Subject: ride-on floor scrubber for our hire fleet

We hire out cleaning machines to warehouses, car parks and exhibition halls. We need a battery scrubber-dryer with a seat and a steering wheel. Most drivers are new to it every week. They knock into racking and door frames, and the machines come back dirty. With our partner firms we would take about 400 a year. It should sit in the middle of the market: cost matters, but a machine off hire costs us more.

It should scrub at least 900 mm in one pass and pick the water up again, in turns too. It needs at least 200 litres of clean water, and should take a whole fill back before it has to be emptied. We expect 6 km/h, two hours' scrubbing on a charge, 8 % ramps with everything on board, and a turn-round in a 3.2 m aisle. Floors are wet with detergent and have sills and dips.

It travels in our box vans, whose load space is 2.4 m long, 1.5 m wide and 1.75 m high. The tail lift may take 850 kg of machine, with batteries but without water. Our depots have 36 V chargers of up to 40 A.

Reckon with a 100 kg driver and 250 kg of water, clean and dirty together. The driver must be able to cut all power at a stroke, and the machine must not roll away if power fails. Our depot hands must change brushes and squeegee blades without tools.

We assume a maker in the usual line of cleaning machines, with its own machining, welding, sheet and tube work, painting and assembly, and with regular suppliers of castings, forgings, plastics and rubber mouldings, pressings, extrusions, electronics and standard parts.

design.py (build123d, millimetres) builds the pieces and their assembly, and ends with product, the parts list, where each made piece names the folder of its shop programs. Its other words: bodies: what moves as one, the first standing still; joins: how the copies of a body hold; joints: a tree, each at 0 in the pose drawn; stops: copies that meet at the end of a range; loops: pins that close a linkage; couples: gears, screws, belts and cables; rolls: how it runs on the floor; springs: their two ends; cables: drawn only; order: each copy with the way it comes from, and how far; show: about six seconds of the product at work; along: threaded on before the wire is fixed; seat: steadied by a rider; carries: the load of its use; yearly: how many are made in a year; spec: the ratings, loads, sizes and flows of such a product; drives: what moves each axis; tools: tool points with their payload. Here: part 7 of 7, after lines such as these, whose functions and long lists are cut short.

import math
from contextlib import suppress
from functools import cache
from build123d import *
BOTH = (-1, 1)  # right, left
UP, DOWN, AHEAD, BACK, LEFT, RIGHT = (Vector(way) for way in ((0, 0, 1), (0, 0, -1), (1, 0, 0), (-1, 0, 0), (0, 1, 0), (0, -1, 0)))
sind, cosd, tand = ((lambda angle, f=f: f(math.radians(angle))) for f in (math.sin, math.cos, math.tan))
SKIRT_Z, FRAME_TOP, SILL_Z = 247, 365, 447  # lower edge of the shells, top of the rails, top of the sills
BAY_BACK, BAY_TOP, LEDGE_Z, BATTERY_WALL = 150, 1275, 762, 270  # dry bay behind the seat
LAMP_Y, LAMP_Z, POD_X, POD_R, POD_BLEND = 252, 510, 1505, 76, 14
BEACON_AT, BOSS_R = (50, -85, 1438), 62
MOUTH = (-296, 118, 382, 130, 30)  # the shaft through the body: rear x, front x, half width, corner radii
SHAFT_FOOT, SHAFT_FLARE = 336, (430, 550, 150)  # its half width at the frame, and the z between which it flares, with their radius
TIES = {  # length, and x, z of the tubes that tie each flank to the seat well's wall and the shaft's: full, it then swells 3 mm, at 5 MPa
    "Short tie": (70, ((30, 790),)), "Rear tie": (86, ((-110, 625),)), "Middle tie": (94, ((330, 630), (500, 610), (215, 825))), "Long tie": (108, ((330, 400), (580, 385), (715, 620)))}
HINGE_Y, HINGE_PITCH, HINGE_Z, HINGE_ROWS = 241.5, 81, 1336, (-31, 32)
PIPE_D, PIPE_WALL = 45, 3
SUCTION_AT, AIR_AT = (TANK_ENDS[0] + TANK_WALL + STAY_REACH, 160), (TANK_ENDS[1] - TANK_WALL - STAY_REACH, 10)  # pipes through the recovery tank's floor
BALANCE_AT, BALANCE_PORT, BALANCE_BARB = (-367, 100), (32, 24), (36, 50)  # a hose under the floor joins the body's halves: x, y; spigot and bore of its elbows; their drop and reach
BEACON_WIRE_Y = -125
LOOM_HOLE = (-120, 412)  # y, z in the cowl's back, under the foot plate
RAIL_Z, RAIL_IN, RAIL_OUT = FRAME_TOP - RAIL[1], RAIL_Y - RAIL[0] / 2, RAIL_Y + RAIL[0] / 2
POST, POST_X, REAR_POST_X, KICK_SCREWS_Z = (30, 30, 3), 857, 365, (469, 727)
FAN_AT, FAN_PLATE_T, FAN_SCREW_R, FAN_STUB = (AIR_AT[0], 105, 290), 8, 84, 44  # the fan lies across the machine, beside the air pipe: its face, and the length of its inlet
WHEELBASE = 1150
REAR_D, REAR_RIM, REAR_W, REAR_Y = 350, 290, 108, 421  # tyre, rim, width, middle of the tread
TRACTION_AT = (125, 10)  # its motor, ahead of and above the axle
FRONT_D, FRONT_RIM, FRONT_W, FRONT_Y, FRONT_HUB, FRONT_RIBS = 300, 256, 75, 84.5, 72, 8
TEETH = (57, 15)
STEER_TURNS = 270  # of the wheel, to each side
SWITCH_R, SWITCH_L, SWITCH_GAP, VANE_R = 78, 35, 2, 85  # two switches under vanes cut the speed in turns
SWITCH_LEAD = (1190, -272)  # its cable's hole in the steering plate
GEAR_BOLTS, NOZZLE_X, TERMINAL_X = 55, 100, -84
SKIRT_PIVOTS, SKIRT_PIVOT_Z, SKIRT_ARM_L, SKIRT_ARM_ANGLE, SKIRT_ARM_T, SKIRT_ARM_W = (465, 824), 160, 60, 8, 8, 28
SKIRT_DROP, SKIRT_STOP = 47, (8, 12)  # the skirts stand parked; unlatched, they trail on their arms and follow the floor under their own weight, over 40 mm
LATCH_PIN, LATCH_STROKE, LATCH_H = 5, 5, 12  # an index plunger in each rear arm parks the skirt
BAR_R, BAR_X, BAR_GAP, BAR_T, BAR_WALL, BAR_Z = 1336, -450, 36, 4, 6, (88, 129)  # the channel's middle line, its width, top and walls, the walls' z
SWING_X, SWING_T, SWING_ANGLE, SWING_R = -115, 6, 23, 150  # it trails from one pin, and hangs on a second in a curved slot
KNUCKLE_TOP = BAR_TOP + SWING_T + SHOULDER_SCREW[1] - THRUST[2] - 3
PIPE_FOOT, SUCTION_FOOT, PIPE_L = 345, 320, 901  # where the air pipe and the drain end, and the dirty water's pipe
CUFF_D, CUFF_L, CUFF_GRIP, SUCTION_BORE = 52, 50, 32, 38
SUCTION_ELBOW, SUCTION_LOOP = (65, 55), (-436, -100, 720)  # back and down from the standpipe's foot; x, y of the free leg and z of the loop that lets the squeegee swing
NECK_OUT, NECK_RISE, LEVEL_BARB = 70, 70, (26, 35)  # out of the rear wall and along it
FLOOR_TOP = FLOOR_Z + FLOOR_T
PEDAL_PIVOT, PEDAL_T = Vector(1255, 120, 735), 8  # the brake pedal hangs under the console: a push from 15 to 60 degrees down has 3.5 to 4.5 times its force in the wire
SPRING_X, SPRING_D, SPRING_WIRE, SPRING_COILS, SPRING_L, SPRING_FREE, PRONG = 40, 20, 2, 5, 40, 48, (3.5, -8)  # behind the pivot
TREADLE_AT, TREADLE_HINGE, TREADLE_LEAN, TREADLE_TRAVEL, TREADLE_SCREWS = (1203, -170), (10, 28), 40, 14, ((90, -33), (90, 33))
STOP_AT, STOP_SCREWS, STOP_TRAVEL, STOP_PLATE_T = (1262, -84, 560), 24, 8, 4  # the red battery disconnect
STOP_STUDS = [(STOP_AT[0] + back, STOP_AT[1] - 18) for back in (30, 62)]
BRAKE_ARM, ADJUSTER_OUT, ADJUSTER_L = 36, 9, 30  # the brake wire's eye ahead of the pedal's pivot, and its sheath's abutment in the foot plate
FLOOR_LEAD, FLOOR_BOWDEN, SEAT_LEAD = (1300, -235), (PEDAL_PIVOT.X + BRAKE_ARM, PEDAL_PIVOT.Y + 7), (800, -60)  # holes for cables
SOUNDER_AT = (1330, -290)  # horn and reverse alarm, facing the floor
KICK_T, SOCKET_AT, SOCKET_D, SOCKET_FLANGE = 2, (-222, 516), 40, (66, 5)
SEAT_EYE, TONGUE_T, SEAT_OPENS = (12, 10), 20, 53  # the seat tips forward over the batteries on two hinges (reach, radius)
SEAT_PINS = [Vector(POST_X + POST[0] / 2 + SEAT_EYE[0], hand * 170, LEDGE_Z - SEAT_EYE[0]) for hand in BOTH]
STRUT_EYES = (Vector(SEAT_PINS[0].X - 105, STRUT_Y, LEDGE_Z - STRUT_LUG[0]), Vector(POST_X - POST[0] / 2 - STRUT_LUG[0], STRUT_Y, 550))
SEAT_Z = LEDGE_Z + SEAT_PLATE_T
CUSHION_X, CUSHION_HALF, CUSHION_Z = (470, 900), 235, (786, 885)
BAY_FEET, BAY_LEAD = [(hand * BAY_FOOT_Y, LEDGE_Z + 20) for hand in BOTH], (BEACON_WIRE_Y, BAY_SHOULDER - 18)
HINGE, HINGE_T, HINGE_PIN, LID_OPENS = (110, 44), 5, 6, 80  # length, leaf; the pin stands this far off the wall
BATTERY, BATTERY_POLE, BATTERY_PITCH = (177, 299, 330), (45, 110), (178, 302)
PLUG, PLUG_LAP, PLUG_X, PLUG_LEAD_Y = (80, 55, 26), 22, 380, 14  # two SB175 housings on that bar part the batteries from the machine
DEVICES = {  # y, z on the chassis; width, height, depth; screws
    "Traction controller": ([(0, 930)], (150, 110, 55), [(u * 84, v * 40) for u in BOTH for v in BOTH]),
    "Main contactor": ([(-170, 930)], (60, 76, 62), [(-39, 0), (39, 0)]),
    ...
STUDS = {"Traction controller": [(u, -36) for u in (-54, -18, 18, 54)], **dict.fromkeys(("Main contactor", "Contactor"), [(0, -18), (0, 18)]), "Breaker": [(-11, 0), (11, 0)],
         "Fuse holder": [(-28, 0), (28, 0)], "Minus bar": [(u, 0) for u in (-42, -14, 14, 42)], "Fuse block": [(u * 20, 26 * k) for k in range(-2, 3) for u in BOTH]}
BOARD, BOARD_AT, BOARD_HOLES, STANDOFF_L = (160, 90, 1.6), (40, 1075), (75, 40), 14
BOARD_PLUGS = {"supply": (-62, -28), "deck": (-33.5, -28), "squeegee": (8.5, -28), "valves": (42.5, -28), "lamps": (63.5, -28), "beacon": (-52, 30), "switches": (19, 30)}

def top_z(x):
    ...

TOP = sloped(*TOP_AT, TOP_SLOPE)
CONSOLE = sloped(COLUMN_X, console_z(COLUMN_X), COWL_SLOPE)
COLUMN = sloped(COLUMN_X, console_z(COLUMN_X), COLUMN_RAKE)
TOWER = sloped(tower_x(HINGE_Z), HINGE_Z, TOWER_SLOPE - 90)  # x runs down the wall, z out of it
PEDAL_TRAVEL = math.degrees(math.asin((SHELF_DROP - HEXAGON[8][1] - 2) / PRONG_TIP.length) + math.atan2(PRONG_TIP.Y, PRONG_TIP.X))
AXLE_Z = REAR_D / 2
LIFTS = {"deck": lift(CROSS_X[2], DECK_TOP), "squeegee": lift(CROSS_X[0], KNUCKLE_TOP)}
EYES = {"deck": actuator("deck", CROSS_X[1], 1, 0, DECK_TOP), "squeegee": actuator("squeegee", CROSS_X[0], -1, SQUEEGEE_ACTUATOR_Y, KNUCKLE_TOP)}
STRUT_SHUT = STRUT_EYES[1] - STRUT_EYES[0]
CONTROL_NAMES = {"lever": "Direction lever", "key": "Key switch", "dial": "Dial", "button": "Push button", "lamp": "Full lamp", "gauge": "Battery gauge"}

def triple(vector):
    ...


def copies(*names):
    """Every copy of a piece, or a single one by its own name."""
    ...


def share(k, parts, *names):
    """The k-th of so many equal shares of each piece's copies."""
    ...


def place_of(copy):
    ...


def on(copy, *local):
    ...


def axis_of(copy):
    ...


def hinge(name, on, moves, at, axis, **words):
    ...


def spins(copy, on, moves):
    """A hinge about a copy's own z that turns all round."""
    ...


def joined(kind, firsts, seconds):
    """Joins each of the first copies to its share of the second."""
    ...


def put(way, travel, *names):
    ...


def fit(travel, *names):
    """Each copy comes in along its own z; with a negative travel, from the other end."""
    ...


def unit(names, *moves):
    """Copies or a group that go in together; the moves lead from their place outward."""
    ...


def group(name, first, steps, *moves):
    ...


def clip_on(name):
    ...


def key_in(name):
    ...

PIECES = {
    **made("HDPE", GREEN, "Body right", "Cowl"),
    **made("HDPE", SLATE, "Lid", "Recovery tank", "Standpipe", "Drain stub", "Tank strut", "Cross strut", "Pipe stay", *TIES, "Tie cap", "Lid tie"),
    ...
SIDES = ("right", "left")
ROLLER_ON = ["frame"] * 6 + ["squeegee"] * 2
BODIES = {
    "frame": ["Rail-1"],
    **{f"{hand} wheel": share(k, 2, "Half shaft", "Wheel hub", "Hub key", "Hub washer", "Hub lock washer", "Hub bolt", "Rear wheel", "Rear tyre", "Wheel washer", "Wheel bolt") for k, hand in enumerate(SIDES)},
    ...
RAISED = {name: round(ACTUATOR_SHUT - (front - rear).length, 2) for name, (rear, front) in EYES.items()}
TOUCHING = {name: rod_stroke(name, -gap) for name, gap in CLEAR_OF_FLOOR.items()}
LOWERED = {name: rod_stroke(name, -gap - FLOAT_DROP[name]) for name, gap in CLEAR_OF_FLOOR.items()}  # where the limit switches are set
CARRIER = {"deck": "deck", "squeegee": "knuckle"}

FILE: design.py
STRUT_OPEN = round((SEAT_PINS[0] + (STRUT_EYES[0] - SEAT_PINS[0]).rotate(Axis.Y, SEAT_OPENS) - STRUT_EYES[1]).length - STRUT_SHUT.length, 2)
JOINT_CENTRE = place_of("Joint cross-1").position
JOINTS = [
    *(hinge(f"{hand} wheel", "frame", f"{hand} wheel", (0, k * REAR_Y, AXLE_Z), LEFT) for k, hand in zip(BOTH, SIDES)),
    hinge("steering wheel", "frame", "steering wheel", JOINT_CENTRE, COLUMN.z_dir, range=[-STEER_TURNS, STEER_TURNS]),
    hinge("steering shaft", "frame", "steering shaft", JOINT_CENTRE, UP),
    hinge("joint cross", "steering shaft", "joint cross", JOINT_CENTRE, AHEAD),
    hinge("steering", "frame", "kingpin", (WHEELBASE, 0, RAIL_Z), UP),
    spins("Idler-1", "frame", "idler"),
    *(hinge(f"{hand} front wheel", "kingpin", f"{hand} front wheel", (WHEELBASE, k * FRONT_Y, FRONT_D / 2), LEFT) for k, hand in zip(BOTH, SIDES)),
    *(joint for k, (name, pins) in enumerate(LIFTS.items()) for joint in (
        hinge(f"{name} lower link", "frame", f"{name} lower link", pins[0], LEFT),
        hinge(f"{name} upper link", "frame", f"{name} upper link", pins[1], LEFT),
        hinge(f"{name} pin", f"{name} lower link", CARRIER[name], pins[2], LEFT),
        hinge(f"{name} actuator eye", "frame", f"{name} actuator", EYES[name][0], LEFT),
        {"name": f"{name} lift", "type": "slide", "on": f"{name} actuator", "moves": f"{name} rod", "at": triple(EYES[name][1]), "axis": triple(axis_of(f"Actuator-{k + 1}")), "range": [RAISED[name], LOWERED[name]]})),
    *(joint for k, hand in enumerate(SIDES) for joint in (
        hinge(f"{hand} skirt", "deck", f"{hand} skirt rear arm", on(f"Latch arm-{k + 1}", SKIRT_ARM_L), RIGHT, range=[0, SKIRT_DROP], holds_by=[f"Latch pin-{k + 1}", f"Deck beam-{k + 1}"], after={f"{hand} skirt latch": LATCH_STROKE}),
        {"name": f"{hand} skirt latch", "type": "slide", "on": f"{hand} skirt rear arm", "moves": f"{hand} skirt latch", "at": triple(on(f"Latch pin-{k + 1}", 0, 0)), "axis": triple(axis_of(f"Latch pin-{k + 1}")),
         "range": [0, LATCH_STROKE], "holds_by": [f"Skirt latch-{k + 1}", f"Latch pin-{k + 1}"]},
        hinge(f"{hand} skirt front arm", "deck", f"{hand} skirt front arm", on(f"Skirt arm-{k + 1}", SKIRT_ARM_L), RIGHT),
        hinge(f"{hand} skirt pin", f"{hand} skirt rear arm", f"{hand} skirt", on(f"Latch arm-{k + 1}", 0, 0, SKIRT_ARM_T), RIGHT))),
    *({**spins(f"Cock plug-{k + 1}", "frame", f"{hand} drain cock"), "holds_by": [f"Drain cock-{k + 1}", f"Cock plug-{k + 1}"]} for k, hand in enumerate(SIDES)),
    {**spins("Hose cock disc-1", "frame", "hose cock"), "holds_by": ["Hose cock-1", "Hose cock disc-1"]},
    *(spins(f"Brush motor-{k + 1}", "deck", f"{hand} brush") for k, hand in enumerate(SIDES)),
    hinge("squeegee swing", "knuckle", "squeegee", (SWING_X, 0, KNUCKLE_TOP), UP, range=[-SWING_ANGLE, SWING_ANGLE], holds_by="load"),
    *(joint for k, hand in enumerate(SIDES) for joint in (spins(f"Castor fork-{k + 1}", "squeegee", f"{hand} castor"), spins(f"Castor wheel-{k + 1}", f"{hand} castor", f"{hand} castor wheel"))),
    *(spins(copy, on, f"roller {k + 1}") for k, (copy, on) in enumerate(zip(copies("Roller"), ROLLER_ON))),
    hinge("lid", "frame", "lid", TOWER.from_local_coords((0, 0, HINGE_PIN)), LEFT, range=[0, LID_OPENS], holds_by=["Body leaf-1", "Lid leaf-1"]),
    hinge("seat hinge", "frame", "seat", SEAT_PINS[0], LEFT),
    hinge("strut eye", "seat", "strut", STRUT_EYES[0], LEFT),
    {"name": "seat", "type": "slide", "on": "strut", "moves": "strut rod", "at": triple(STRUT_EYES[1]), "axis": triple(STRUT_SHUT.normalized()), "range": [0, STRUT_OPEN],
     "holds_by": ["Strut-1", "Strut rod-1"]},  # the seat's weight keeps it shut, and the gas spring's push holds it open
    hinge("brake pedal", "frame", "brake pedal", PEDAL_PIVOT, RIGHT, range=[0, round(PEDAL_TRAVEL, 1)]),
    hinge("accelerator", "frame", "treadle", place_of("Treadle-1").position, LEFT, range=[0, TREADLE_TRAVEL], holds_by=["Accelerator-1", "Treadle-1"]),
    {"name": "disconnect", "type": "slide", "on": "frame", "moves": "disconnect knob", "at": list(STOP_AT), "axis": triple(AHEAD), "range": [0, STOP_TRAVEL], "holds_by": ["Disconnect-1", "Disconnect knob-1"]}]

WELDED_IN = (*TIES, "Body boss", "Foot boss", "Valve insert", "Level elbow", "Balance elbow", "Filler neck")
# Steel is MIG welded, the squeegee's stainless TIG welded, and the polyethylene welded with a hand extruder.
JOINS = [
    *(pair for rail in copies("Rail") for pair in joined("weld", ["Cross member", "Bearer", "Steering plate", "Steering beam", "Bumper"], [rail])),
    *(pair for name in ("Floor rest", "Seat post", "Axle hanger", "Axle web", "Arm bracket", "Guard", "Outrigger", "Roller web") for pair in joined("weld", [name], ["Rail"])),
    *joined("weld", ["Steering beam"], ["Steering plate"]), *joined("weld", ["Floor rest"], ["Floor bar"]), *joined("weld", ["Axle web"], ["Axle hanger"]),
    *joined("weld", ["Seat post-2", "Seat post-4", "Hinge eye"], ["Seat beam"]), *joined("weld", ["Strut lug"], ["Seat plate", "Seat post-4"]), *joined("weld", ["Hinge tongue"], ["Seat plate"]),
    *joined("weld", ["Tray nut", "Bar nut"], ["Battery tray", "Bar top"]), *joined("weld", ["Stop pin"], ["Steering plate"]), *joined("weld", ["Stop arm"], ["Large sprocket"]),
    *joined("weld", ["Bearer-6", "Bearer-7"], ["Battery tray"]), *joined("weld", ["Bearer-3", "Bearer-4"], ["Fan plate"]),
    *joined("weld", ["Bumper cap"], ["Bumper"]), *joined("weld", ["Bumper wing"], ["Bumper cap"]), *joined("weld", ["Roller tab"], ["Bumper wing"]), *joined("weld", ["Roller tab"], ["Bumper cap"]),
    *joined("weld", ["Roller arm"], ["Roller web"]), *joined("weld", ["Link hanger"], ["Cross member-3", "Cross member-1"]),
    *joined("weld", ["Lug"], ["Cross member-2", "Cross member-1"]), *joined("weld", ["Link cheek"], ["Deck", "Knuckle"]), *joined("weld", ["Slotted lug", "Knuckle lug"], ["Deck", "Knuckle"]),
    *joined("weld", ["Deck beam", "Deck rib"], ["Deck"]), *(pair for name in ("Beam sleeve", "Beam cap", "Skirt stop") for pair in joined("weld", [name], ["Deck beam"])),
    *joined("weld", ["Bar front", "Bar rear", "Castor bracket", "Hose stub"], ["Bar top"]), *joined("weld", ["Disconnect plate", "Post cheek", "Pedal cheek"], ["Foot plate"]), *joined("weld", ["Pedal cheek"], ["Spring shelf"]), *joined("weld", ["Pedal pad"], ["Pedal lever"]),
    *joined("weld", ["Post cheek"], ["Column socket"]), *joined("weld", ["Body right"], ["Body left"]), *joined("weld", ["Tie cap"], TIES),
    *joined("weld", ["Standpipe", "Drain stub", "Tank strut", "Cross strut", "Pipe stay", "Tank boss", "Tank port"], ["Recovery tank"]), *joined("weld", ["Pipe stay"], ["Standpipe"]),
    # Whatever passes a tank's wall or carries load is polyethylene, socket-welded in its hole; for light fixings in dry walls, knurled brass inserts are pressed in hot.
    *([f"Body {SIDES[place_of(copy).position.Y > 0]}-1", copy, kind] for kind, names in (("weld", WELDED_IN), ("press", ["Body insert"])) for copy in copies(*names)),
    *joined("weld", ["Foot insert", "Sill boss"], ["Cowl"]), *joined("weld", ["Lid tie", "Lid insert"], ["Lid"]), *joined("press", ["Cowl insert"], ["Cowl"]), *joined("press", ["Beacon insert"], ["Lid"]),
    *joined("overmould", ["Rear tyre", "Front tyre"], ["Rear wheel", "Front wheel"]), *joined("press", ["Wheel bearing"], ["Front wheel"]), *joined("press", ["Hub cap"], ["Front wheel"]),
    *joined("press", ["Taper cup", "Kingpin seal"], ["Kingpin housing"]), *joined("press", ["Taper cone-1", "Axle pin"], ["Kingpin"]),
    *joined("snap", ["Axle circlip"], ["Front axle"]), *joined("press", ["Joint pin"], ["Joint yoke"]), *joined("press", ["Column bush", "Column boot"], ["Column tube"]),
    *joined("press", ["Link bush"], ["Lift link"]), *joined("snap", ["Link clip"], ["Link pin"]), *joined("snap", ["Clevis clip"], ["Clevis pin"]), *joined("magnet", ["Brush plate"], ["Brush magnet"]),
    *joined("weld", ["Inlet elbow"], ["Standpipe-1"]),
    *joined("press", ["Float cage"], ["Standpipe-2"]),  # its slit socket is pushed on to its shoulder, and the worm-drive clip then squeezes it
    *joined("press", ["Lint screen", "Hose cock"], ["Float cage", "Drain hose"]),
    *joined("snap", ["Hatch seal"], ["Recovery tank"]), *joined("snap", ["Filler cap"], ["Body left"]),
    *joined("clamp", ["Hose clamp"], ["Drain hose", "Float cage", "Drain hose", "Tank cuff", "Squeegee cuff", "Fan hose", "Fan hose"]), *joined("clamp", ["Hose clip"], ["Drain hose"]),
    *joined("press", ["Drain hose", "Squeegee cuff", "Tank cuff"], ["Drain stub", "Hose stub", "Standpipe-1"]), *joined("press", ["Standpipe-2", "Vacuum fan"], ["Fan hose"]),
    *joined("snap", ["Lamp"], ["Cowl"]), *joined("snap", ["Reset boot"], ["Bay panel"]),
    *joined("snap", ["Grommet", "Small grommet"], ["Foot plate"]), *joined("snap", ["Edge guard", "Bay grommet", "Switch grommet"], ["Ledge plate", "Bay panel", "Steering plate"]),
    *joined("press", ["Standoff", "Panel post"], ["Chassis"]), *joined("press", ["Clinch nut"], ["Ledge plate"]),
    *joined("crimp", copies("Rivet nut")[:4], ["Floor rest"]), *joined("crimp", copies("Rivet nut")[4:], ["Seat post-2", "Seat post-4"]),
    *joined("glue", ["Tread mat", "Pedal rubber", "Bay seal"], ["Tread plate", "Pedal pad", "Bay panel"]), *joined("rests", ["Battery"], ["Battery tray"])]


def front_wheel_steps(k):
    out, n = LEFT * BOTH[k], k + 1
    inner, outer = ([f"{name}-{2 * k + j}" for name in ("Wheel bearing", "Wheel bearing race")] for j in (1, 2))
    bench = [*put(out, 90, f"Front tyre-{n}"), *unit(inner, out * -40), *put(out, 70, f"Axle spacer-{n}"), *unit(outer, out * 50)]
    return [*put(out, 110, f"Inner spacer-{n}"), *group(f"{SIDES[k]} front wheel", [f"Front wheel-{n}"], bench, out * 110), *put(out, 40, f"Axle circlip-{n}", f"Hub cap-{n}")]


def rear_wheel_steps(k):
    out, n = LEFT * BOTH[k], k + 1
    return [*put(out, 70, f"Wheel hub-{n}", f"Hub washer-{n}", f"Hub lock washer-{n}", f"Hub bolt-{n}"), *group(f"{SIDES[k]} wheel", [f"Rear wheel-{n}"], put(out, 130, f"Rear tyre-{n}"), out * 160), *fit(50, *share(k, 2, "Wheel washer", "Wheel bolt"))]


def link_steps(n, pin):
    """A link, bushed on the bench, is pinned to the frame."""
    return [*group(f"link {n}", [f"Lift link-{n}"], fit(20, *share(n - 1, 3, "Link bush")), DOWN * 200), *fit(160, f"Link pin-{pin}")]


def pinned(n, *moves):
    return [*unit([f"Clevis pin-{n}"], RIGHT * 45, *moves), *clip_on(f"Clevis clip-{n}")]

def brush_steps(k):
    n = k + 1
    return [*unit([f"Brush motor-{n}", f"Brush shaft-{n}"], UP * 80), *fit(60, *share(k, 2, "Motor bolt")), *key_in(f"Brush key-{n}"), *fit(70, f"Brush hub-{n}", f"Brush magnet-{n}", f"Magnet screw-{n}")]


def skirt_steps(k):
    out = LEFT * BOTH[k]
    return [*fit(40, *share(k, 2, "Arm washer", "Arm bush", "Latch arm", "Skirt arm", "Bush washer")), *fit(80, *share(k, 2, "Arm bolt")), *fit(30, *share(k, 2, "Arm nut")),
            *unit(share(k, 2, "Skirt latch", "Latch pin"), out * 30), *put(out, 60, f"Skirt carrier {SIDES[k]}"),
            *fit(30, *share(k, 2, "Carrier bush", "Carrier washer", "Carrier bolt")), *put(out, 60, f"Skirt blade {SIDES[k]}", f"Skirt strap-{k + 1}"), *fit(30, *share(k, 2, "Skirt screw", "Skirt wing screw"))]


def roller_steps(*numbers):
    return [step for n in numbers for step in put(UP, 50, f"Roller sleeve-{n}", f"Roller-{n}")]


def side_roller_steps(k):
    bench = [*put(UP, 50, f"Roller-{3 + 2 * k}"), *roller_steps(4 + 2 * k), *put(UP, 20, f"Roller washer-{3 + k}")]
    return [*group(f"{SIDES[k]} rollers", [f"Roller sleeve-{3 + 2 * k}"], bench, LEFT * BOTH[k] * 100), *fit(110, f"Side roller bolt-{k + 1}"), *fit(30, f"Side roller nut-{k + 1}")]


def both(steps):
    return [step for k in (0, 1) for step in steps(k)]


COLUMN_UP = COLUMN.z_dir
ORDER = [
    # the frame is welded and coated
    {"put": ["Rail-1"]}, *put(LEFT, 100, "Cross member", "Steering plate", "Rail-2"), *put(UP, 100, "Bearer", "Floor rest", "Floor bar", "Seat post", "Seat beam"), *put(AHEAD, 100, "Bumper", "Lug-1", "Lug-2", "Hinge eye"),
    *put(BACK, 100, "Lug-3", "Lug-4", "Strut lug-2"), *put(DOWN, 140, "Steering beam", "Arm bracket", "Axle hanger", "Axle web", "Link hanger", "Fan plate", "Guard"), *put(UP, 420, "Battery tray"), *put(DOWN, 20, "Tray nut"), *put(UP, 40, "Stop pin"),
    *both(lambda k: put(LEFT * BOTH[k], 100, *share(k, 2, "Bumper cap", "Bumper wing", "Roller tab", "Outrigger", "Roller web", "Roller arm"))),
    *fit(20, "Rivet nut", "Switch grommet"), *fit(60, "Sounder", "Sounder nut", "Turn switch", "Switch nut"),
    # steering pivot and front wheels; the idler is slid against the chain and tightened last
    *group("idler", ["Idler post-1"], [*fit(-10, "Idler washer-1"), *unit(copies("Idler", "Idler race"), UP * 20), *fit(30, "Idler bolt-1")], LEFT * 60, AHEAD * 60, UP * 80), *fit(160, "Idler washer-2", "Idler bolt-2"),
    *group("kingpin", ["Kingpin housing-1"], [
        *unit(["Taper cup-1", "Taper cone-1"], DOWN * 50), *unit(["Taper cup-2", "Taper cone-2"], UP * 50), *put(DOWN, 30, "Kingpin seal"), *put(DOWN, 220, "Kingpin"),
        *put(LEFT, 160, "Front axle"), *fit(-60, "Axle pin"), *both(front_wheel_steps)], DOWN * 450),
    *fit(40, "Housing bolt"), *key_in("Kingpin key"), *group("sprocket", ["Large sprocket-1"], put(DOWN, 20, "Stop arm"), UP * 90), *put(UP, 90, "Kingpin washer", "Kingpin nut"),
    *unit(["Bearing unit-1", "Bearing unit ring-1"], UP * 100), *fit(40, "Unit bolt"), *put(UP, 120, "Steering shaft"), *fit(20, "Set screw-1"), *key_in("Shaft key"),
    *put(UP, 240, "Small sprocket"), *fit(20, "Set screw-3"), {"put": ["Chain-1"], "in_place": "wound"},
    # foot plate with the pedals
    *group("foot plate", ["Foot plate-1"], [
        *put(UP, 60, "Tread plate", "Tread mat", "Tread screw", "Pedal cheek", "Disconnect plate", "Post cheek"), *put(UP, 80, "Spring shelf", "Spring bolt", "Pedal spring"), *put(COLUMN_UP, 120, "Column socket"), *fit(20, "Spring nut"),
        *group("adjuster", ["Brake adjuster-1"], put(DOWN, 30, "Adjuster nut"), UP * 24, LEFT * 80),
        *unit(["Bearing unit-2", "Bearing unit ring-2"], UP * 200), *fit(34, "Upper unit bolt", "Unit nut"), *fit(12, "Grommet", "Small grommet"),
        *group("brake pedal", ["Pedal lever-1"], fit(40, "Pedal pad", "Pedal rubber"), UP * 20, AHEAD * 40, DOWN * 96, BACK * 200), *put(UP, 60, "Pedal spacer"), *pinned(3),
        *unit(["Accelerator-1", "Treadle-1"], UP * 160), *fit(16, "Accelerator bolt"), *put(AHEAD, 110, "Disconnect"), *fit(60, "Disconnect screw", "Disconnect knob")], UP * 240, AHEAD * 40, UP * 200),
    *fit(30, "Floor screw", "Post bolt"), *fit(20, "Set screw-2"),
    *unit(copies("Joint yoke", "Joint cross"), UP * 22, AHEAD * 80), *fit(50, "Joint pin-1"),
    # the body's halves are welded and lowered on the frame, and the recovery tank is let down its shaft
    *group("body", ["Body right-1"], [*put(LEFT, 100, "Body left"), *fit(150, *WELDED_IN), *fit(30, "Tie cap", "Body insert", "Neck cap", "Water valve", "Filler cap"),
                                      *both(lambda k: unit(share(k, 2, "Drain cock", "Cock plug"), DOWN * 30))], UP * 600),
    *group("recovery tank", ["Recovery tank-1"], [
        *fit(30, "Tank boss", "Tank port"), *(step for copy in copies("Pipe stay") for step in unit([copy], Plane(place_of(copy)).x_dir * -70, UP * 300)),
        *put(DOWN, 960, "Standpipe", "Drain stub"), *put(BACK, 420, "Tank strut"), *put(LEFT, 770, "Cross strut"), *fit(120, "Full switch"),
        *group("float", ["Float cage-1", "Float ball-1"], put(DOWN, 140, "Hose clamp-2", "Lint screen"), UP * 260),
        *group("inlet", ["Inlet elbow-1"], put(DOWN, 40, "Debris basket"), UP * 300), *put(TOP.z_dir, 30, "Hatch seal")], UP * 1050),
    *fit(50, "Body washer", "Body bolt", "Tank washer", "Tank bolt", "Bracket washer", "Bracket bolt"), *group("tank cuff", ["Tank cuff-1"], put(UP, 40, "Hose clamp-4"), DOWN * 50), *fit(30, "Hose clip", "Suction clip", "Clip screw"),
    *group("fan hose", ["Fan hose-1"], [*put(UP, 40, "Hose clamp-6"), *put(LEFT, 40, "Hose clamp-7")], DOWN * 150), *unit(["Vacuum fan-1"], LEFT * (FAN_STUB + 2), DOWN * 220),
    *(step for copy in copies("Fan screw") for step in unit([copy], LEFT * 170, DOWN * 200)),
    *unit(["Actuator-2", "Actuator rod-2"], axis_of("Actuator-2") * 260), *pinned(2, RIGHT * 65, DOWN * 300),
    *group("drain hose", ["Drain hose-1"], fit(50, "Hose clamp-1"), DOWN * 36, BACK * 300), *fit(50, "Hose clamp-3"), *unit(copies("Hose cock", "Hose cock disc"), axis_of("Hose cock-1") * 40),
    # rear axle
    *unit(copies("Transaxle", "Half shaft"), DOWN * 200), *fit(50, "Axle bolt"), *(step for copy in copies("Axle nut") for step in unit([copy], UP * 20, LEFT * math.copysign(60, place_of(copy).position.Y))),
    *key_in("Hub key"), *put(RIGHT, 100, "Corner cover right"), *put(LEFT, 100, "Corner cover left"), *fit(30, "Corner screw"), *both(rear_wheel_steps),
    # brush deck, built on the bench and raised to its links
    *link_steps(2, 2), *link_steps(1, 1), *unit(["Actuator-1", "Actuator rod-1"], axis_of("Actuator-1") * 260), *pinned(1),
    *group("deck", ["Deck-1"], [
        *put(UP, 60, "Deck beam", "Deck rib", "Slotted lug", *share(0, 2, "Link cheek")), *fit(50, "Beam sleeve", "Beam cap", "Skirt stop"), *both(brush_steps), *fit(30, "Nozzle", "Nozzle nut"), *both(skirt_steps)], DOWN * 380),
    *fit(620, "Link pin-3"), *unit(["Link pin-4"], LEFT * 150, DOWN * 50, LEFT * 470), *pinned(4, DOWN * 30, BACK * 194, DOWN * 180), *both(lambda k: unit(share(k, 2, "Brush disc", "Brush plate", "Bristles"), DOWN * 80)),
    # squeegee
    *put(DOWN, 200, "Tilt link", *share(0, 2, "Link spacer")), *fit(160, "Link pin-6"), *link_steps(3, 5),
    *group("knuckle", ["Knuckle-1"], [*put(UP, 60, "Knuckle lug", *share(1, 2, "Link cheek")), *put(DOWN, 30, *share(0, 2, "Thrust washer"), "Swing plate"),
                                      *put(UP, 50, *share(1, 2, "Thrust washer"), "Swing washer", "Swing pin"), *fit(20, "Swing nut")], BACK * 20, DOWN * 220),
    *put(BACK, 60, *share(1, 2, "Link spacer")), *fit(150, "Link pin-7", "Link pin-8"), *pinned(5), *clip_on("Link clip"),
    *group("squeegee bar", ["Bar top-1"], [
        *put(DOWN, 60, "Bar nut", "Bar front", "Bar rear"), *put(UP, 40, "Hose stub", "Castor bracket"), *put(DOWN, 90, "Front blade", "Rear blade", "Front strap", "Rear strap"), *fit(30, "Blade wing screw", "Blade knob"),
        *both(lambda k: group(f"{SIDES[k]} castor", share(k, 2, "Castor head", "Castor fork", "Castor wheel"), put(UP, 40, f"Castor nut-{k + 1}"), DOWN * 130)), *fit(30, "Castor knob"),
        *roller_steps(7, 8), *fit(70, *share(2, 3, "Roller washer"), "End roller bolt", "End roller nut")], BACK * 300),
    *fit(50, "Clamp knob", "Squeegee cuff", "Hose clamp-5"),
    # batteries, electrics and seat
    *unit(copies("Strut", "Strut rod"), RIGHT * 60), *fit(30, "Strut screw-2"), *put(UP, 900, "Battery"), *put(UP, 380, "Battery rod", "Battery bar", "Battery nut"),
    *unit(copies("Battery plug", "Battery socket"), UP * 60), *fit(40, "Plug screw"),
    *group("chassis", ["Chassis-1"], [*fit(-30, "Standoff", "Panel post"), *fit(30, *DEVICES, "Device screw", "Relay board", "Board screw")], AHEAD * 140, UP * 600), *fit(30, "Chassis washer", "Chassis screw"),
    *group("kick panel", ["Kick panel-1"], fit(40, "Charge socket", "Flange screw"), UP * 8, AHEAD * 30, UP * 700), *fit(30, "Kick screw"),
    *group("ledge plate", ["Ledge plate-1"], fit(12, "Edge guard", "Clinch nut"), UP * 3, AHEAD * 60, UP * 600), *fit(20, "Ledge washer", "Ledge screw"),
    *group("seat", ["Seat plate-1"], [*put(DOWN, 40, "Hinge tongue", "Strut lug-1"), *unit(copies("Seat frame", "Seat cushion", "Seat back"), UP * 60), *fit(30, "Seat bolt", "Seat stud")], UP * 700),
    *pinned(6), *pinned(7), *unit(["Strut screw-1"], RIGHT * 26, BACK * 495, RIGHT * 190, UP * 700),  # this screw goes in with the seat tipped forward
    *group("bay panel", ["Bay panel-1"], [*fit(12, "Bay grommet", "Reset boot"), *put((AHEAD + UP).normalized(), 40, "Bay seal")], AHEAD * 36, UP * 640), *fit(20, "Bay washer", "Bay screw"),
    # cowl, column and steering wheel
    *group("cowl", ["Cowl-1"], [*fit(30, "Cowl insert", "Foot insert", "Sill boss"), *both(lambda k: unit(share(k, 2, "Lamp", "Lamp lens"), AHEAD * 60))], UP * 900),
    *fit(40, "Cowl washer", "Cowl bolt"),
    *both(lambda k: [*put(LEFT * BOTH[k], 100, f"Sill spacer-{k + 1}"), *(step for name in ("Sill washer", "Sill bolt") for step in unit([f"{name}-{k + 1}"], DOWN * 32, LEFT * BOTH[k] * 150))]),
    *group("console", ["Control panel-1"], fit(60, *CONTROL_NAMES.values(), "Horn button", "Control nut", "Gauge nut"), CONSOLE.z_dir * 100), *fit(30, "Panel screw"),
    *group("column", ["Column tube-1"], [*fit(40, "Column bush"), *put(COLUMN_UP, 100, "Column boot")], COLUMN_UP * 460), *fit(130, "Socket screw"),
    *put(COLUMN_UP, 580, "Column shaft"), *fit(160, "Joint pin-2"), *put(COLUMN_UP, 90, "Steering wheel"), *fit(70, "Boss screw"),
    # lid, basket and rollers
    *group("lid", ["Lid-1"], [*fit(80, "Lid tie"), *fit(30, "Lid insert", "Beacon insert"), *unit(copies("Beacon", "Beacon lens"), UP * 40), *fit(20, "Beacon screw")], UP * 100),
    *both(lambda k: unit(share(k, 2, "Body leaf", "Lid leaf"), TOWER.z_dir * 40)), *fit(30, "Hinge screw"), *fit(60, "Basket", "Basket screw"),
    *roller_steps(1, 2), *fit(70, *share(0, 3, "Roller washer"), "Front roller bolt"), *both(side_roller_steps)]


# ---------------------------------------------------------------- cables and hoses
def cable(d, finish, *corners):
    """A cable along straight runs with rounded corners; a corner is a point of the frame, or (body, point)."""
    bodies, spots = zip(*((corner[0], Vector(corner[1])) if isinstance(corner, tuple) and len(corner) == 2 else ("frame", Vector(corner)) for corner in corners))
    legs = [b - a for a, b in zip(spots, spots[1:])]
    through = [[bodies[0], spots[0], legs[0]]]
    for k, (come, go) in enumerate(zip(legs, legs[1:]), 1):
        back = min(4 * d * tand(come.get_angle(go) / 2) + 1, come.length * (0.9 if k == 1 else 0.48), go.length * (0.9 if k == len(legs) - 1 else 0.48))
        through += [[bodies[k], spots[k] - come.normalized() * back, come], [bodies[k], spots[k] + go.normalized() * back, go]]
    return {"d": d, "finish": finish, "through": [[body, triple(at), triple(way.normalized())] for body, at, way in (*through, [bodies[-1], spots[-1], legs[-1]])]}


def stud(copy, k):
    name = copy.rsplit("-", 1)[0]
    return on(copy, *STUDS[name][k], DEVICES[name][1][2] + 10)


def socket(copy, across=0, rise=30):
    """Into the socket in a device's top, and the point above it."""
    at = on(copy, across, DEVICES[copy.rsplit("-", 1)[0]][1][1] / 2 + 1, 17)
    return [at, at + UP * (rise + 5)]


def header(name, out=12):
    """Into a header on the relay board, and the point in front of it."""
    at = on("Relay board-1", *BOARD_PLUGS[name], BOARD[2] + 10)
    return [at, at + AHEAD * out]


def pole(n, end):
    """A battery's minus (-1) or plus (1) post."""
    return on(f"Battery-{n}", end * BATTERY_POLE[0], end * BATTERY_POLE[1], BATTERY[2] + 22)


def drop(y, z):
    """Down through the ledge plate's notch, behind the batteries."""
    return [(DROP_X, y, SEAT_Z + 36), (DROP_X, y, z)]


def plug_lead(way, hand):
    """Into the machine's (-1) or the batteries' (1) half of the battery plug, on its right (-1) or left."""
    return on("Battery plug-1", way * (PLUG[0] - PLUG_LAP / 2), hand * PLUG_LEAD_Y, PLUG[2] / 2)


def forward(k):
    """The k-th cable's way past the batteries' right side and under the foot plate."""
    z, y = 690 - 18 * k, -200 - 18 * k
    return [*drop(14 * k - 142, z), (DROP_X - 4, -317, z), (POST_X - 6, -310, z), (POST_X - 6, -256 - 12 * k, UNDER_Z), (WHEELBASE, y, UNDER_Z)]


def under_control(copy):
    return [on(copy, 0, 0, -38), on(copy, 0, 0, -66)]


DROP_X, UNDER_Z = BATTERY_WALL + 11, FRAME_TOP + 42
DUCT_IN = 14  # from the shaft's walls to the way down its front right corner
DUCT_X = MOUTH[1] - DUCT_IN
RED, DARK, GREY = "#b3261e rubber", "black rubber", "#4a4d50 rubber"
CONTROLLER, MINUS, FUSE, CONVERTER, MAIN, BRUSH_CONTACTOR, FAN_CONTACTOR = copies("Traction controller", "Minus bar", "Fuse holder", "Converter", "Main contactor", "Contactor")
FUSE_IN, FUSE_OUT = ({way: stud("Fuse block-1", 2 * k + j) for k, way in enumerate(("charger", "key", "converter", "fan", "brushes"))} for j in (0, 1))
CONSOLE_CHAIN = copies("Key switch", "Direction lever", "Dial-1", "Push button-1", "Push button-2", "Battery gauge", "Push button-3", "Push button-4", "Horn button", "Dial-2", "Full lamp")
VALVE_BARBS, NOZZLE_BARBS = [on(copy, 42, 0, 30) for copy in copies("Water valve")], [on(copy, 0, 0, 32) for copy in copies("Nozzle")]
# 36 V: six 6 V 300 Ah batteries in series, battery plug, 175 A fuse, red 250 A disconnect (it cuts every drive, and the charger), 200 A main contactor; 35 mm2.
#   All loads together: 116 A rated, 157 A up an 8 % ramp, and 250 A for the seconds in which traction and brushes start.
#   Key feed, 5 A fuse: from ahead of the main contactor to the controller's socket; the key switch wakes the controller, which pulls the contactor in and cuts out at low voltage.
#   Traction motor, 42 A, 120 A at the peak: controller M1 and M2, 16 mm2. Its brake coil, the accelerator, the seat switch, the turn switches, the tank-full switch, the sounder and the console: the controller's socket.
#   Turn switches: the controller allows 2.05 m/s up to 10 degrees of steering, 1.0 m/s up to 40, and 0.3 m/s beyond, or whenever the second switch is open or its lead broken.
#   No steady turn then asks more than 0.09 g, where it would tip at 0.44 g; at lock it yaws at 44 degrees a second, and the bumper's corner sweeps at 1.3 m/s.
#   Tank-full switch: once it has been open for 3 s, the controller shuts the water, stops brushes and fan, lights the lamp and sounds; the machine can still be driven to a drain.
#   Brush motors, 26 A each, 56 A at the peak: 80 A fuse, brush contactor, 16 mm2; then a 35 A breaker and 6 mm2 for each.
#   The left motor's leads are changed over at its terminals, so that the brushes turn against each other and sweep toward the middle.
#   Vacuum fan, 16 A: 25 A fuse, fan contactor, 4 mm2. All return to the minus bar. The contactors' coils: the controller's socket.
#   Charging socket, 40 A: 50 A fuse, behind the disconnect, and the minus bar; 10 mm2. Its third contact goes to the controller, which won't drive while a plug is in.
# 12 V, 25 A: the converter, behind the main contactor and a 15 A fuse, feeds the relay board and its 15 A fuse.
#   Lift actuators, 4 A each: a 5 A fuse, an up relay and a down relay each, which rest with the motor shorted. Water valves, 1.4 A, and headlamps, 1.5 A: a relay each. Beacon, 0.25 A: on with the key.
#   The controller pulls the relays as the console's buttons ask (deck, squeegee, water, lamps): a lift for 10 s at most, brushes and water only under way, squeegee up and sounder on in reverse.
#   The dials limit the speed each way. The panel is wired on the bench, and plugs into the loom through the opening under it.
CABLES = [
    *(cable(11, DARK, pole(a, 1), pole(b, -1)) for a, b in ((4, 5), (5, 6), (6, 3), (3, 2), (2, 1))),
    *(cable(11, finish, start, (222, start.Y, 788), (222, end.Y, 788), (DROP_X, end.Y, 788), (DROP_X, end.Y, end.Z), end)
      for hand, finish, start in zip(BOTH, (RED, DARK), (stud(FUSE, 0), stud(MINUS, 1))) for end in [plug_lead(-1, hand)]),
    *(cable(11, finish, start, start + AHEAD * 14, (490, hand * 60, 725), (476, hand * 111, 725), (end.X, hand * 111, 725), end)
      for hand, finish, end in zip(BOTH, (RED, DARK), (pole(1, 1), pole(4, -1))) for start in [plug_lead(1, hand)]),
    *(cable(11, RED, *start, *forward(k), (x, -200 - 18 * k, UNDER_Z), (x, y, UNDER_Z), (x, y, STOP_AT[2] - 42))
      for k, ((x, y), start) in enumerate(zip(STOP_STUDS, ([stud(FUSE, 1)], [stud(MAIN, 0), (232, -150, 862)])))),
    cable(11, RED, stud(MAIN, 1), (222, -110, 948), stud(CONTROLLER, 0)),
    cable(11, DARK, stud(CONTROLLER, 3), (216, 70, 850), stud(MINUS, 0)),
    cable(8, RED, stud(MAIN, 1), (232, -200, 948), (224, -262, 952), FUSE_IN["fan"]),
    *(cable(d, RED, FUSE_IN[a], FUSE_IN[b]) for d, a, b in ((6, "fan", "converter"), (8, "fan", "brushes"), (3, "charger", "key"))),
    cable(8, RED, FUSE_OUT["brushes"], (212, -205, 1006), (212, 90, 1006), (232, 122, 950), stud(BRUSH_CONTACTOR, 0)),
    *(cable(6, RED, stud(BRUSH_CONTACTOR, 1), (218, end.Y, 1005), end) for copy in copies("Breaker") for end in [stud(copy, 0)]),
    cable(5, RED, FUSE_OUT["fan"], (220, -215, 996), (220, 220, 996), stud(FAN_CONTACTOR, 1)),
    cable(3, RED, FUSE_OUT["key"], (186, -226, 915), (182, -216, 1004), (178, -60, 1008), *socket(CONTROLLER, -26, 10)[::-1]),
    cable(6, RED, stud(MAIN, 0), (232, -215, 900), (218, -280, 886), FUSE_IN["charger"]),
    *(cable(6, finish, *start, *(Vector(spot) + Vector(0, 3 * k, 3 * k) for spot in (*forward(2)[:3], (POST_X - 6, -310, 654), (POST_X, SOCKET_AT[0], 600))), on("Charge socket-1", 3 * k, SOCKET_D / 2, -17))
      for k, finish, start in zip(BOTH, (RED, DARK), ([FUSE_OUT["charger"], (240, -215, 866), (246, -130, 830)], [stud(MINUS, 1), (214, 118, 812), (214, -90, 812), (240, -111, 820)]))),
    cable(3, GREY, *socket(CONTROLLER, -17), (228, -92, 975), *(Vector(spot) + UP * 9 for spot in (*forward(2)[:3], (POST_X - 6, -310, 654), (POST_X, SOCKET_AT[0] + 12, 591))), on("Charge socket-1", 12, 16, -17)),
    *(cable(8, finish, stud(CONTROLLER, k), (226, y, 850), *drop(y, 257), (205, end, 257), (TRACTION_AT[0] + 22, end, 257)) for k, y, end, finish in ((1, -42, -236, RED), (2, -30, -214, DARK))),
    cable(5, GREY, *socket(CONTROLLER, -14), (228, -36, 985), *drop(-52, 240), (215, -290, 240), on("Transaxle-1", TRACTION_AT[0] + 34, -290, TRACTION_AT[1] + 34)),
    *(cable(6, finish, *start, (246, lane, 846), *drop(lane, 340), (350, (lane + end.Y) / 2, 250), ("deck", end + BACK * 40), ("deck", end))
      for n, lanes, sense in ((1, (-68, -60), 1), (2, (160, 152), -1)) for breaker, minus in [(stud(f"Breaker-{n}", 1), stud(MINUS, 2))]
      for k, lane, finish, start in zip(BOTH, lanes, (RED, DARK), ([breaker, breaker + Vector(20, 10, -40), (242, 205, 890)], [minus, minus + Vector(22, 0, -26)])) for end in [on(f"Brush motor-{n}", TERMINAL_X, 10 * k * sense, 170)]),
    *(cable(5, finish, start, (246, lane, 832), *drop(lane, 262), (190, end.Y, 262), end + AHEAD * 50, end)
      for lane, along, finish, start in ((112, -110, RED, stud(FAN_CONTACTOR, 0)), (120, -130, DARK, stud(MINUS, 3))) for end in [on("Vacuum fan-1", 46, 0, along)]),
    cable(4, RED, FUSE_OUT["converter"], (208, -226, 950), (202, -226, 1090), (174, -226, 1134), *socket(CONVERTER, 6)[::-1]),
    cable(4, DARK, stud(MINUS, 0), (200, 104, 1000), (196, -110, 1016), (172, -112, 1140), *socket(CONVERTER, 0, 39)[::-1]),
    cable(6, GREY, *socket(CONVERTER, -6, 52), (171, -96, 1153), (198, -60, 1047), *header("supply", 20)[::-1]),
    *(cable(3, GREY, *socket(CONTROLLER, 22 * hand, 16), *socket(copy, 0, 36)[::-1]) for copy, hand in ((MAIN, -1), (BRUSH_CONTACTOR, 1))),
    cable(3, GREY, *socket(BRUSH_CONTACTOR, 4, 24), *socket(FAN_CONTACTOR, 0, 24)[::-1]),
    cable(4, GREY, *header("switches"), (196, 24, 1023), *socket(CONTROLLER, 14)[::-1]),
    cable(6, GREY, *header("deck", 20), (228, 68, 960), *drop(76, 290), ("deck actuator", on("Actuator-1", 0, 84, 96)), ("deck actuator", on("Actuator-1", 0, 59, 96))),
    cable(6, GREY, *header("squeegee", 20), (228, 84, 960), *drop(86, 274), (70, 86, 274), (70, -140, 274), (-50, -140, 274), (-130, -140, 236), ("squeegee actuator", on("Actuator-2", 66, 40, 96)), ("squeegee actuator", on("Actuator-2", 19, 40, 96))),
    *(cable(4, GREY, *header("valves", 18), (230, 98, 950), *drop(lane, 222), (DROP_X, end.Y, 222), end) for lane, copy in zip((-76, 98), copies("Water valve")) for end in [on(copy, -52, 0, 25)]),
    cable(4, GREY, *socket(CONTROLLER, 6), (228, 40, 985), *drop(56, 752), (SEAT_LEAD[0] - 60, 56, 752), (SEAT_LEAD[0] + 26, 0, 734), ("seat", (*SEAT_LEAD, 728)), ("seat", (*SEAT_LEAD, SEAT_Z - 8))),
    cable(4, GREY, *socket(CONTROLLER, -20), (228, -84, 975), *forward(4), (1280, SOUNDER_AT[1], UNDER_Z + 14), (*SOUNDER_AT, UNDER_Z + 14), under_control("Sounder-1")[0]),
    cable(4, GREY, *socket(CONTROLLER, -23), (228, -80, 975), *forward(4), (*SWITCH_LEAD, UNDER_Z), (*SWITCH_LEAD, 318), on("Turn switch-1", 0, 0, -SWITCH_L - 18), on("Turn switch-1", 0, 0, -SWITCH_L)),
    cable(4, GREY, *(on(f"Turn switch-{n}", 0, 0, -SWITCH_L - below) for n, below in ((1, 0), (1, 18), (2, 18), (2, 0)))),
    cable(4, GREY, *socket(CONTROLLER, 10), (228, 50, 985), *drop(66, 277), (190, 66, 277), (190, -290, 277), (DUCT_X, -290, 277), (DUCT_X, -290, FRAME_TOP + 8), (DUCT_X, DUCT_IN - SHAFT_FOOT, FRAME_TOP + 8),
          (DUCT_X, DUCT_IN - SHAFT_FOOT, SHAFT_FLARE[0] - 20), (DUCT_X, DUCT_IN - SHAFT_FOOT - 5, SHAFT_FLARE[0] + 10), (DUCT_X, DUCT_IN - MOUTH[2] + 5, SHAFT_FLARE[1] - 10), (DUCT_X, DUCT_IN - MOUTH[2], SHAFT_FLARE[1] + 20),
          (DUCT_X, DUCT_IN - MOUTH[2], top_z(DUCT_X) - 10), on("Full switch-1", 14, 0, 6)),
    cable(10, DARK, *socket(CONTROLLER, -2, 34), (200, -60, 1026), (226, -100, 985), *forward(3), (1270, -254, UNDER_Z), (1310, LOOM_HOLE[0], LOOM_HOLE[1] + 4), (1420, LOOM_HOLE[0], LOOM_HOLE[1] + 4), (1420, LOOM_HOLE[0], 700), (1310, -140, 960),
          on(CONSOLE_CHAIN[0], 0, 0, -100), under_control(CONSOLE_CHAIN[0])[0]),
    *(cable(4, GREY, *under_control(a), *under_control(b)[::-1]) for a, b in zip(CONSOLE_CHAIN, CONSOLE_CHAIN[1:])),
    *(cable(4, GREY, *header("lamps", 18), (226, 100, 968), (250, 0, 870), *forward(4), (1280, -272, UNDER_Z), (1320, y, LOOM_HOLE[1] - 5), (1400, y, LOOM_HOLE[1] - 5), (1420, hand * LAMP_Y, LAMP_Z), (POD_X - 34, hand * LAMP_Y, LAMP_Z))
      for hand in BOTH for y in [LOOM_HOLE[0] + 4 * hand]),
    cable(4, GREY, *socket(CONTROLLER, -8), (228, -76, 975), *forward(4), (FLOOR_LEAD[0], -280, UNDER_Z + 14), (*FLOOR_LEAD, UNDER_Z + 14), (*FLOOR_LEAD, FLOOR_TOP + 24), (FLOOR_LEAD[0], TREADLE_AT[1] - 22, FLOOR_TOP + 24)),
    cable(4, DARK, *header("beacon", 18), (180, -50, 1130), (166, BEACON_WIRE_Y, 1180), (161, *BAY_LEAD), (202, *BAY_LEAD), (196, BEACON_WIRE_Y - 8, 1340),
          *(("lid", TOWER.from_local_coords((-HINGE_ROWS[1], BEACON_WIRE_Y, out))) for out in (22, -40)), ("lid", Vector(BEACON_AT) + DOWN * 60), ("lid", BEACON_AT)),
    # the brake pedal's wire, and its sheath from the adjuster to the transaxle
    cable(2.5, "stainless steel", ("brake pedal", (*FLOOR_BOWDEN, PEDAL_PIVOT.Z)), on("Brake adjuster-1", 0, 0, 5)),
    cable(5, DARK, on("Brake adjuster-1", 0, 0, -ADJUSTER_L), (*FLOOR_BOWDEN, UNDER_Z - 6), (1000, 130, UNDER_Z), (930, -120, UNDER_Z), (842, -120, UNDER_Z), (842, -120, 345),
          (310, -120, 345), (262, -304, 262), on("Transaxle-1", TRACTION_AT[0] + 48, -304, TRACTION_AT[1])),
    # solution hoses, level hose, balance hose, and the suction hose, which rises from the squeegee in a free loop and comes down through its clip
    *(cable(17, "#9aa0a4 rubber", barb, (tail.X, barb.Y, 228), ("deck", (tail.X, tail.Y, 236)), ("deck", tail)) for barb, tail in zip(VALVE_BARBS, NOZZLE_BARBS)),
    cable(17, "clear", *(on(copy, LEVEL_BARB[1], 0, LEVEL_BARB[0]) for copy in copies("Level elbow"))),
    cable(38, "#9aa0a4 rubber", *(on(copy, BALANCE_BARB[1], 0, BALANCE_BARB[0]) for copy in copies("Balance elbow"))),
    cable(PIPE_D, "#2b2d30 rubber", ("squeegee", on("Squeegee cuff-1", 0, 0, CUFF_L - CUFF_GRIP)), ("squeegee", (BAR_X, 0, 260)), (*SUCTION_LOOP[:2], 460), SUCTION_LOOP, (SUCTION_LOOP[0], SUCTION_AT[1], SUCTION_LOOP[2]),
          (SUCTION_LOOP[0], SUCTION_AT[1], SUCTION_FOOT - SUCTION_ELBOW[1]), on("Tank cuff-1", -SUCTION_ELBOW[0], 0, -SUCTION_ELBOW[1]))]

product = {
    "name": "Ride-on floor scrubber",
    "yearly": 400,
    "pieces": PIECES,
    "bodies": BODIES,
    "joins": JOINS,
    "joints": JOINTS,
    "loops": [{"between": ["joint cross", "steering wheel"], "at": triple(JOINT_CENTRE + LEFT * 15), "axis": triple(LEFT)},
              *({"between": [f"{name} upper link", CARRIER[name]], "at": triple(pins[3]), "axis": triple(LEFT)} for name, pins in LIFTS.items()),
              *({"between": [f"{name} rod", CARRIER[name]], "at": triple(front), "axis": triple(LEFT)} for name, (_, front) in EYES.items()),
              *({"between": [f"{hand} skirt front arm", f"{hand} skirt"], "at": triple(on(f"Skirt arm-{k + 1}", 0, 0, SKIRT_ARM_T)), "axis": triple(LEFT)} for k, hand in enumerate(SIDES)),
              {"between": ["strut rod", "frame"], "at": triple(STRUT_EYES[1]), "axis": triple(LEFT)}],
    "couples": [{"follows": "steering", "drive": "steering shaft", "between": ["Large sprocket-1", "Small sprocket-1"], "belt": "Chain-1", "ratio": round(TEETH[1] / TEETH[0], 4)}],
    "stops": [*({"joint": "steering wheel", "at": hand * STEER_TURNS, "between": ["Stop arm-1", pin]} for hand, pin in zip(BOTH, copies("Stop pin"))),
              *({"joint": "squeegee swing", "at": hand * SWING_ANGLE, "between": ["Swing pin-2", "Knuckle-1"]} for hand in BOTH),
              *({"joint": f"{hand} skirt", "at": at, "between": [f"Latch arm-{k + 1}", f"Skirt stop-{2 * k + j}"]} for k, hand in enumerate(SIDES) for j, at in ((1, 0), (2, SKIRT_DROP))),
              {"joint": "seat", "at": 0, "between": ["Seat plate-1", "Seat post-1"]},
              {"joint": "seat", "at": STRUT_OPEN, "between": ["Hinge tongue-1", "Seat beam-1"]},
              {"joint": "lid", "at": LID_OPENS, "between": ["Lid leaf-1", "Body leaf-1"]},
              {"joint": "brake pedal", "at": 0, "between": ["Pedal lever-1", "Spring shelf-1"]},
              {"joint": "brake pedal", "at": round(PEDAL_TRAVEL, 1), "between": ["Pedal lever-1", "Spring bolt-1"]}],
    "springs": [{"copy": "Pedal spring-1", "from": ["frame", triple(place_of("Pedal spring-1").position)], "to": ["brake pedal", triple(place_of("Pedal spring-1").position + UP * SPRING_L)]}],
    "rolls": {"along": triple(AHEAD), "wheels": [[f"{hand} {axle}wheel", f"{tyre}-{k + 1}"] for axle, tyre in (("", "Rear tyre"), ("front ", "Front tyre")) for k, hand in enumerate(SIDES)]},
    # 1200 W at 2800 rpm through 25:1 at 90 % gives 92 N m for the pair; 750 W at 3000 rpm through 13:1 gives 28 N m, and a wet brush under 400 N asks 24 N m.
    "drives": [*({"joint": f"{hand} wheel", "by": ["Transaxle-1", f"Half shaft-{k + 1}"], "rated": 46, "peak": 130, "speed": 670, "brake": True} for k, hand in enumerate(SIDES)),
               *({"joint": f"{hand} brush", "by": [f"Brush motor-{k + 1}", f"Brush shaft-{k + 1}"], "rated": 28, "peak": 60, "speed": 1380} for k, hand in enumerate(SIDES)),
               *({"joint": f"{name} lift", "by": [f"Actuator-{k + 1}", f"Actuator rod-{k + 1}"], "rated": 1500, "peak": 2000, "speed": 10, "brake": True} for k, name in enumerate(LIFTS))],
    "tools": [{"on": "Seat cushion-1", "at": [sum(CUSHION_X) / 2, 0, CUSHION_Z[1]], "payload_kg": 100},  # the driver
              {"on": "Body left-1", "at": [BAY_BACK, 0, LEDGE_Z], "payload_kg": 250}],  # the water
    "carries": [{"on": ["Seat cushion-1"], "newtons": 1000}, {"on": ["Tread mat-1"], "newtons": 1000}],
    "cables": CABLES,
    "order": ORDER,
    "show": [{"light": True, "move": {f"{hand} skirt latch": LATCH_STROKE for hand in SIDES}, "seconds": 0.3},
             {"move": {"deck lift": TOUCHING["deck"], "squeegee lift": TOUCHING["squeegee"], "right skirt": 39, "left skirt": 39}, "seconds": 1.2},
             {"move": {"roll": 900, "right brush": 1440, "left brush": -1440, "accelerator": TREADLE_TRAVEL}, "seconds": 2, "steady": True},
             {"move": {"roll": 1200, "right brush": 2520, "left brush": -2520, "steering wheel": 180, "squeegee swing": -16}, "seconds": 1.4, "steady": True},
             {"move": {"steering wheel": 0, "squeegee swing": 0, "accelerator": 0, "brake pedal": 18, "deck lift": 0, "squeegee lift": 0}, "seconds": 1.2},
             {"move": {"lid": 60, "seat": 80, "brake pedal": 0}, "seconds": 1}],
    "spec": {"grams": 712000, "volts": 36,
             "flows": [{"of": "air", "bar": 0.17, "in": [*SUCTION_AT, SUCTION_FOOT + 5], "out": triple(on("Vacuum fan-1", 50, -105, -68)), "bore": 32},
                       {"of": "water", "bar": 0.08, "in": triple(on("Neck cap-1", 0, 0, -20)), "out": triple(VALVE_BARBS[1] + BACK * 4), "bore": 8}]}}
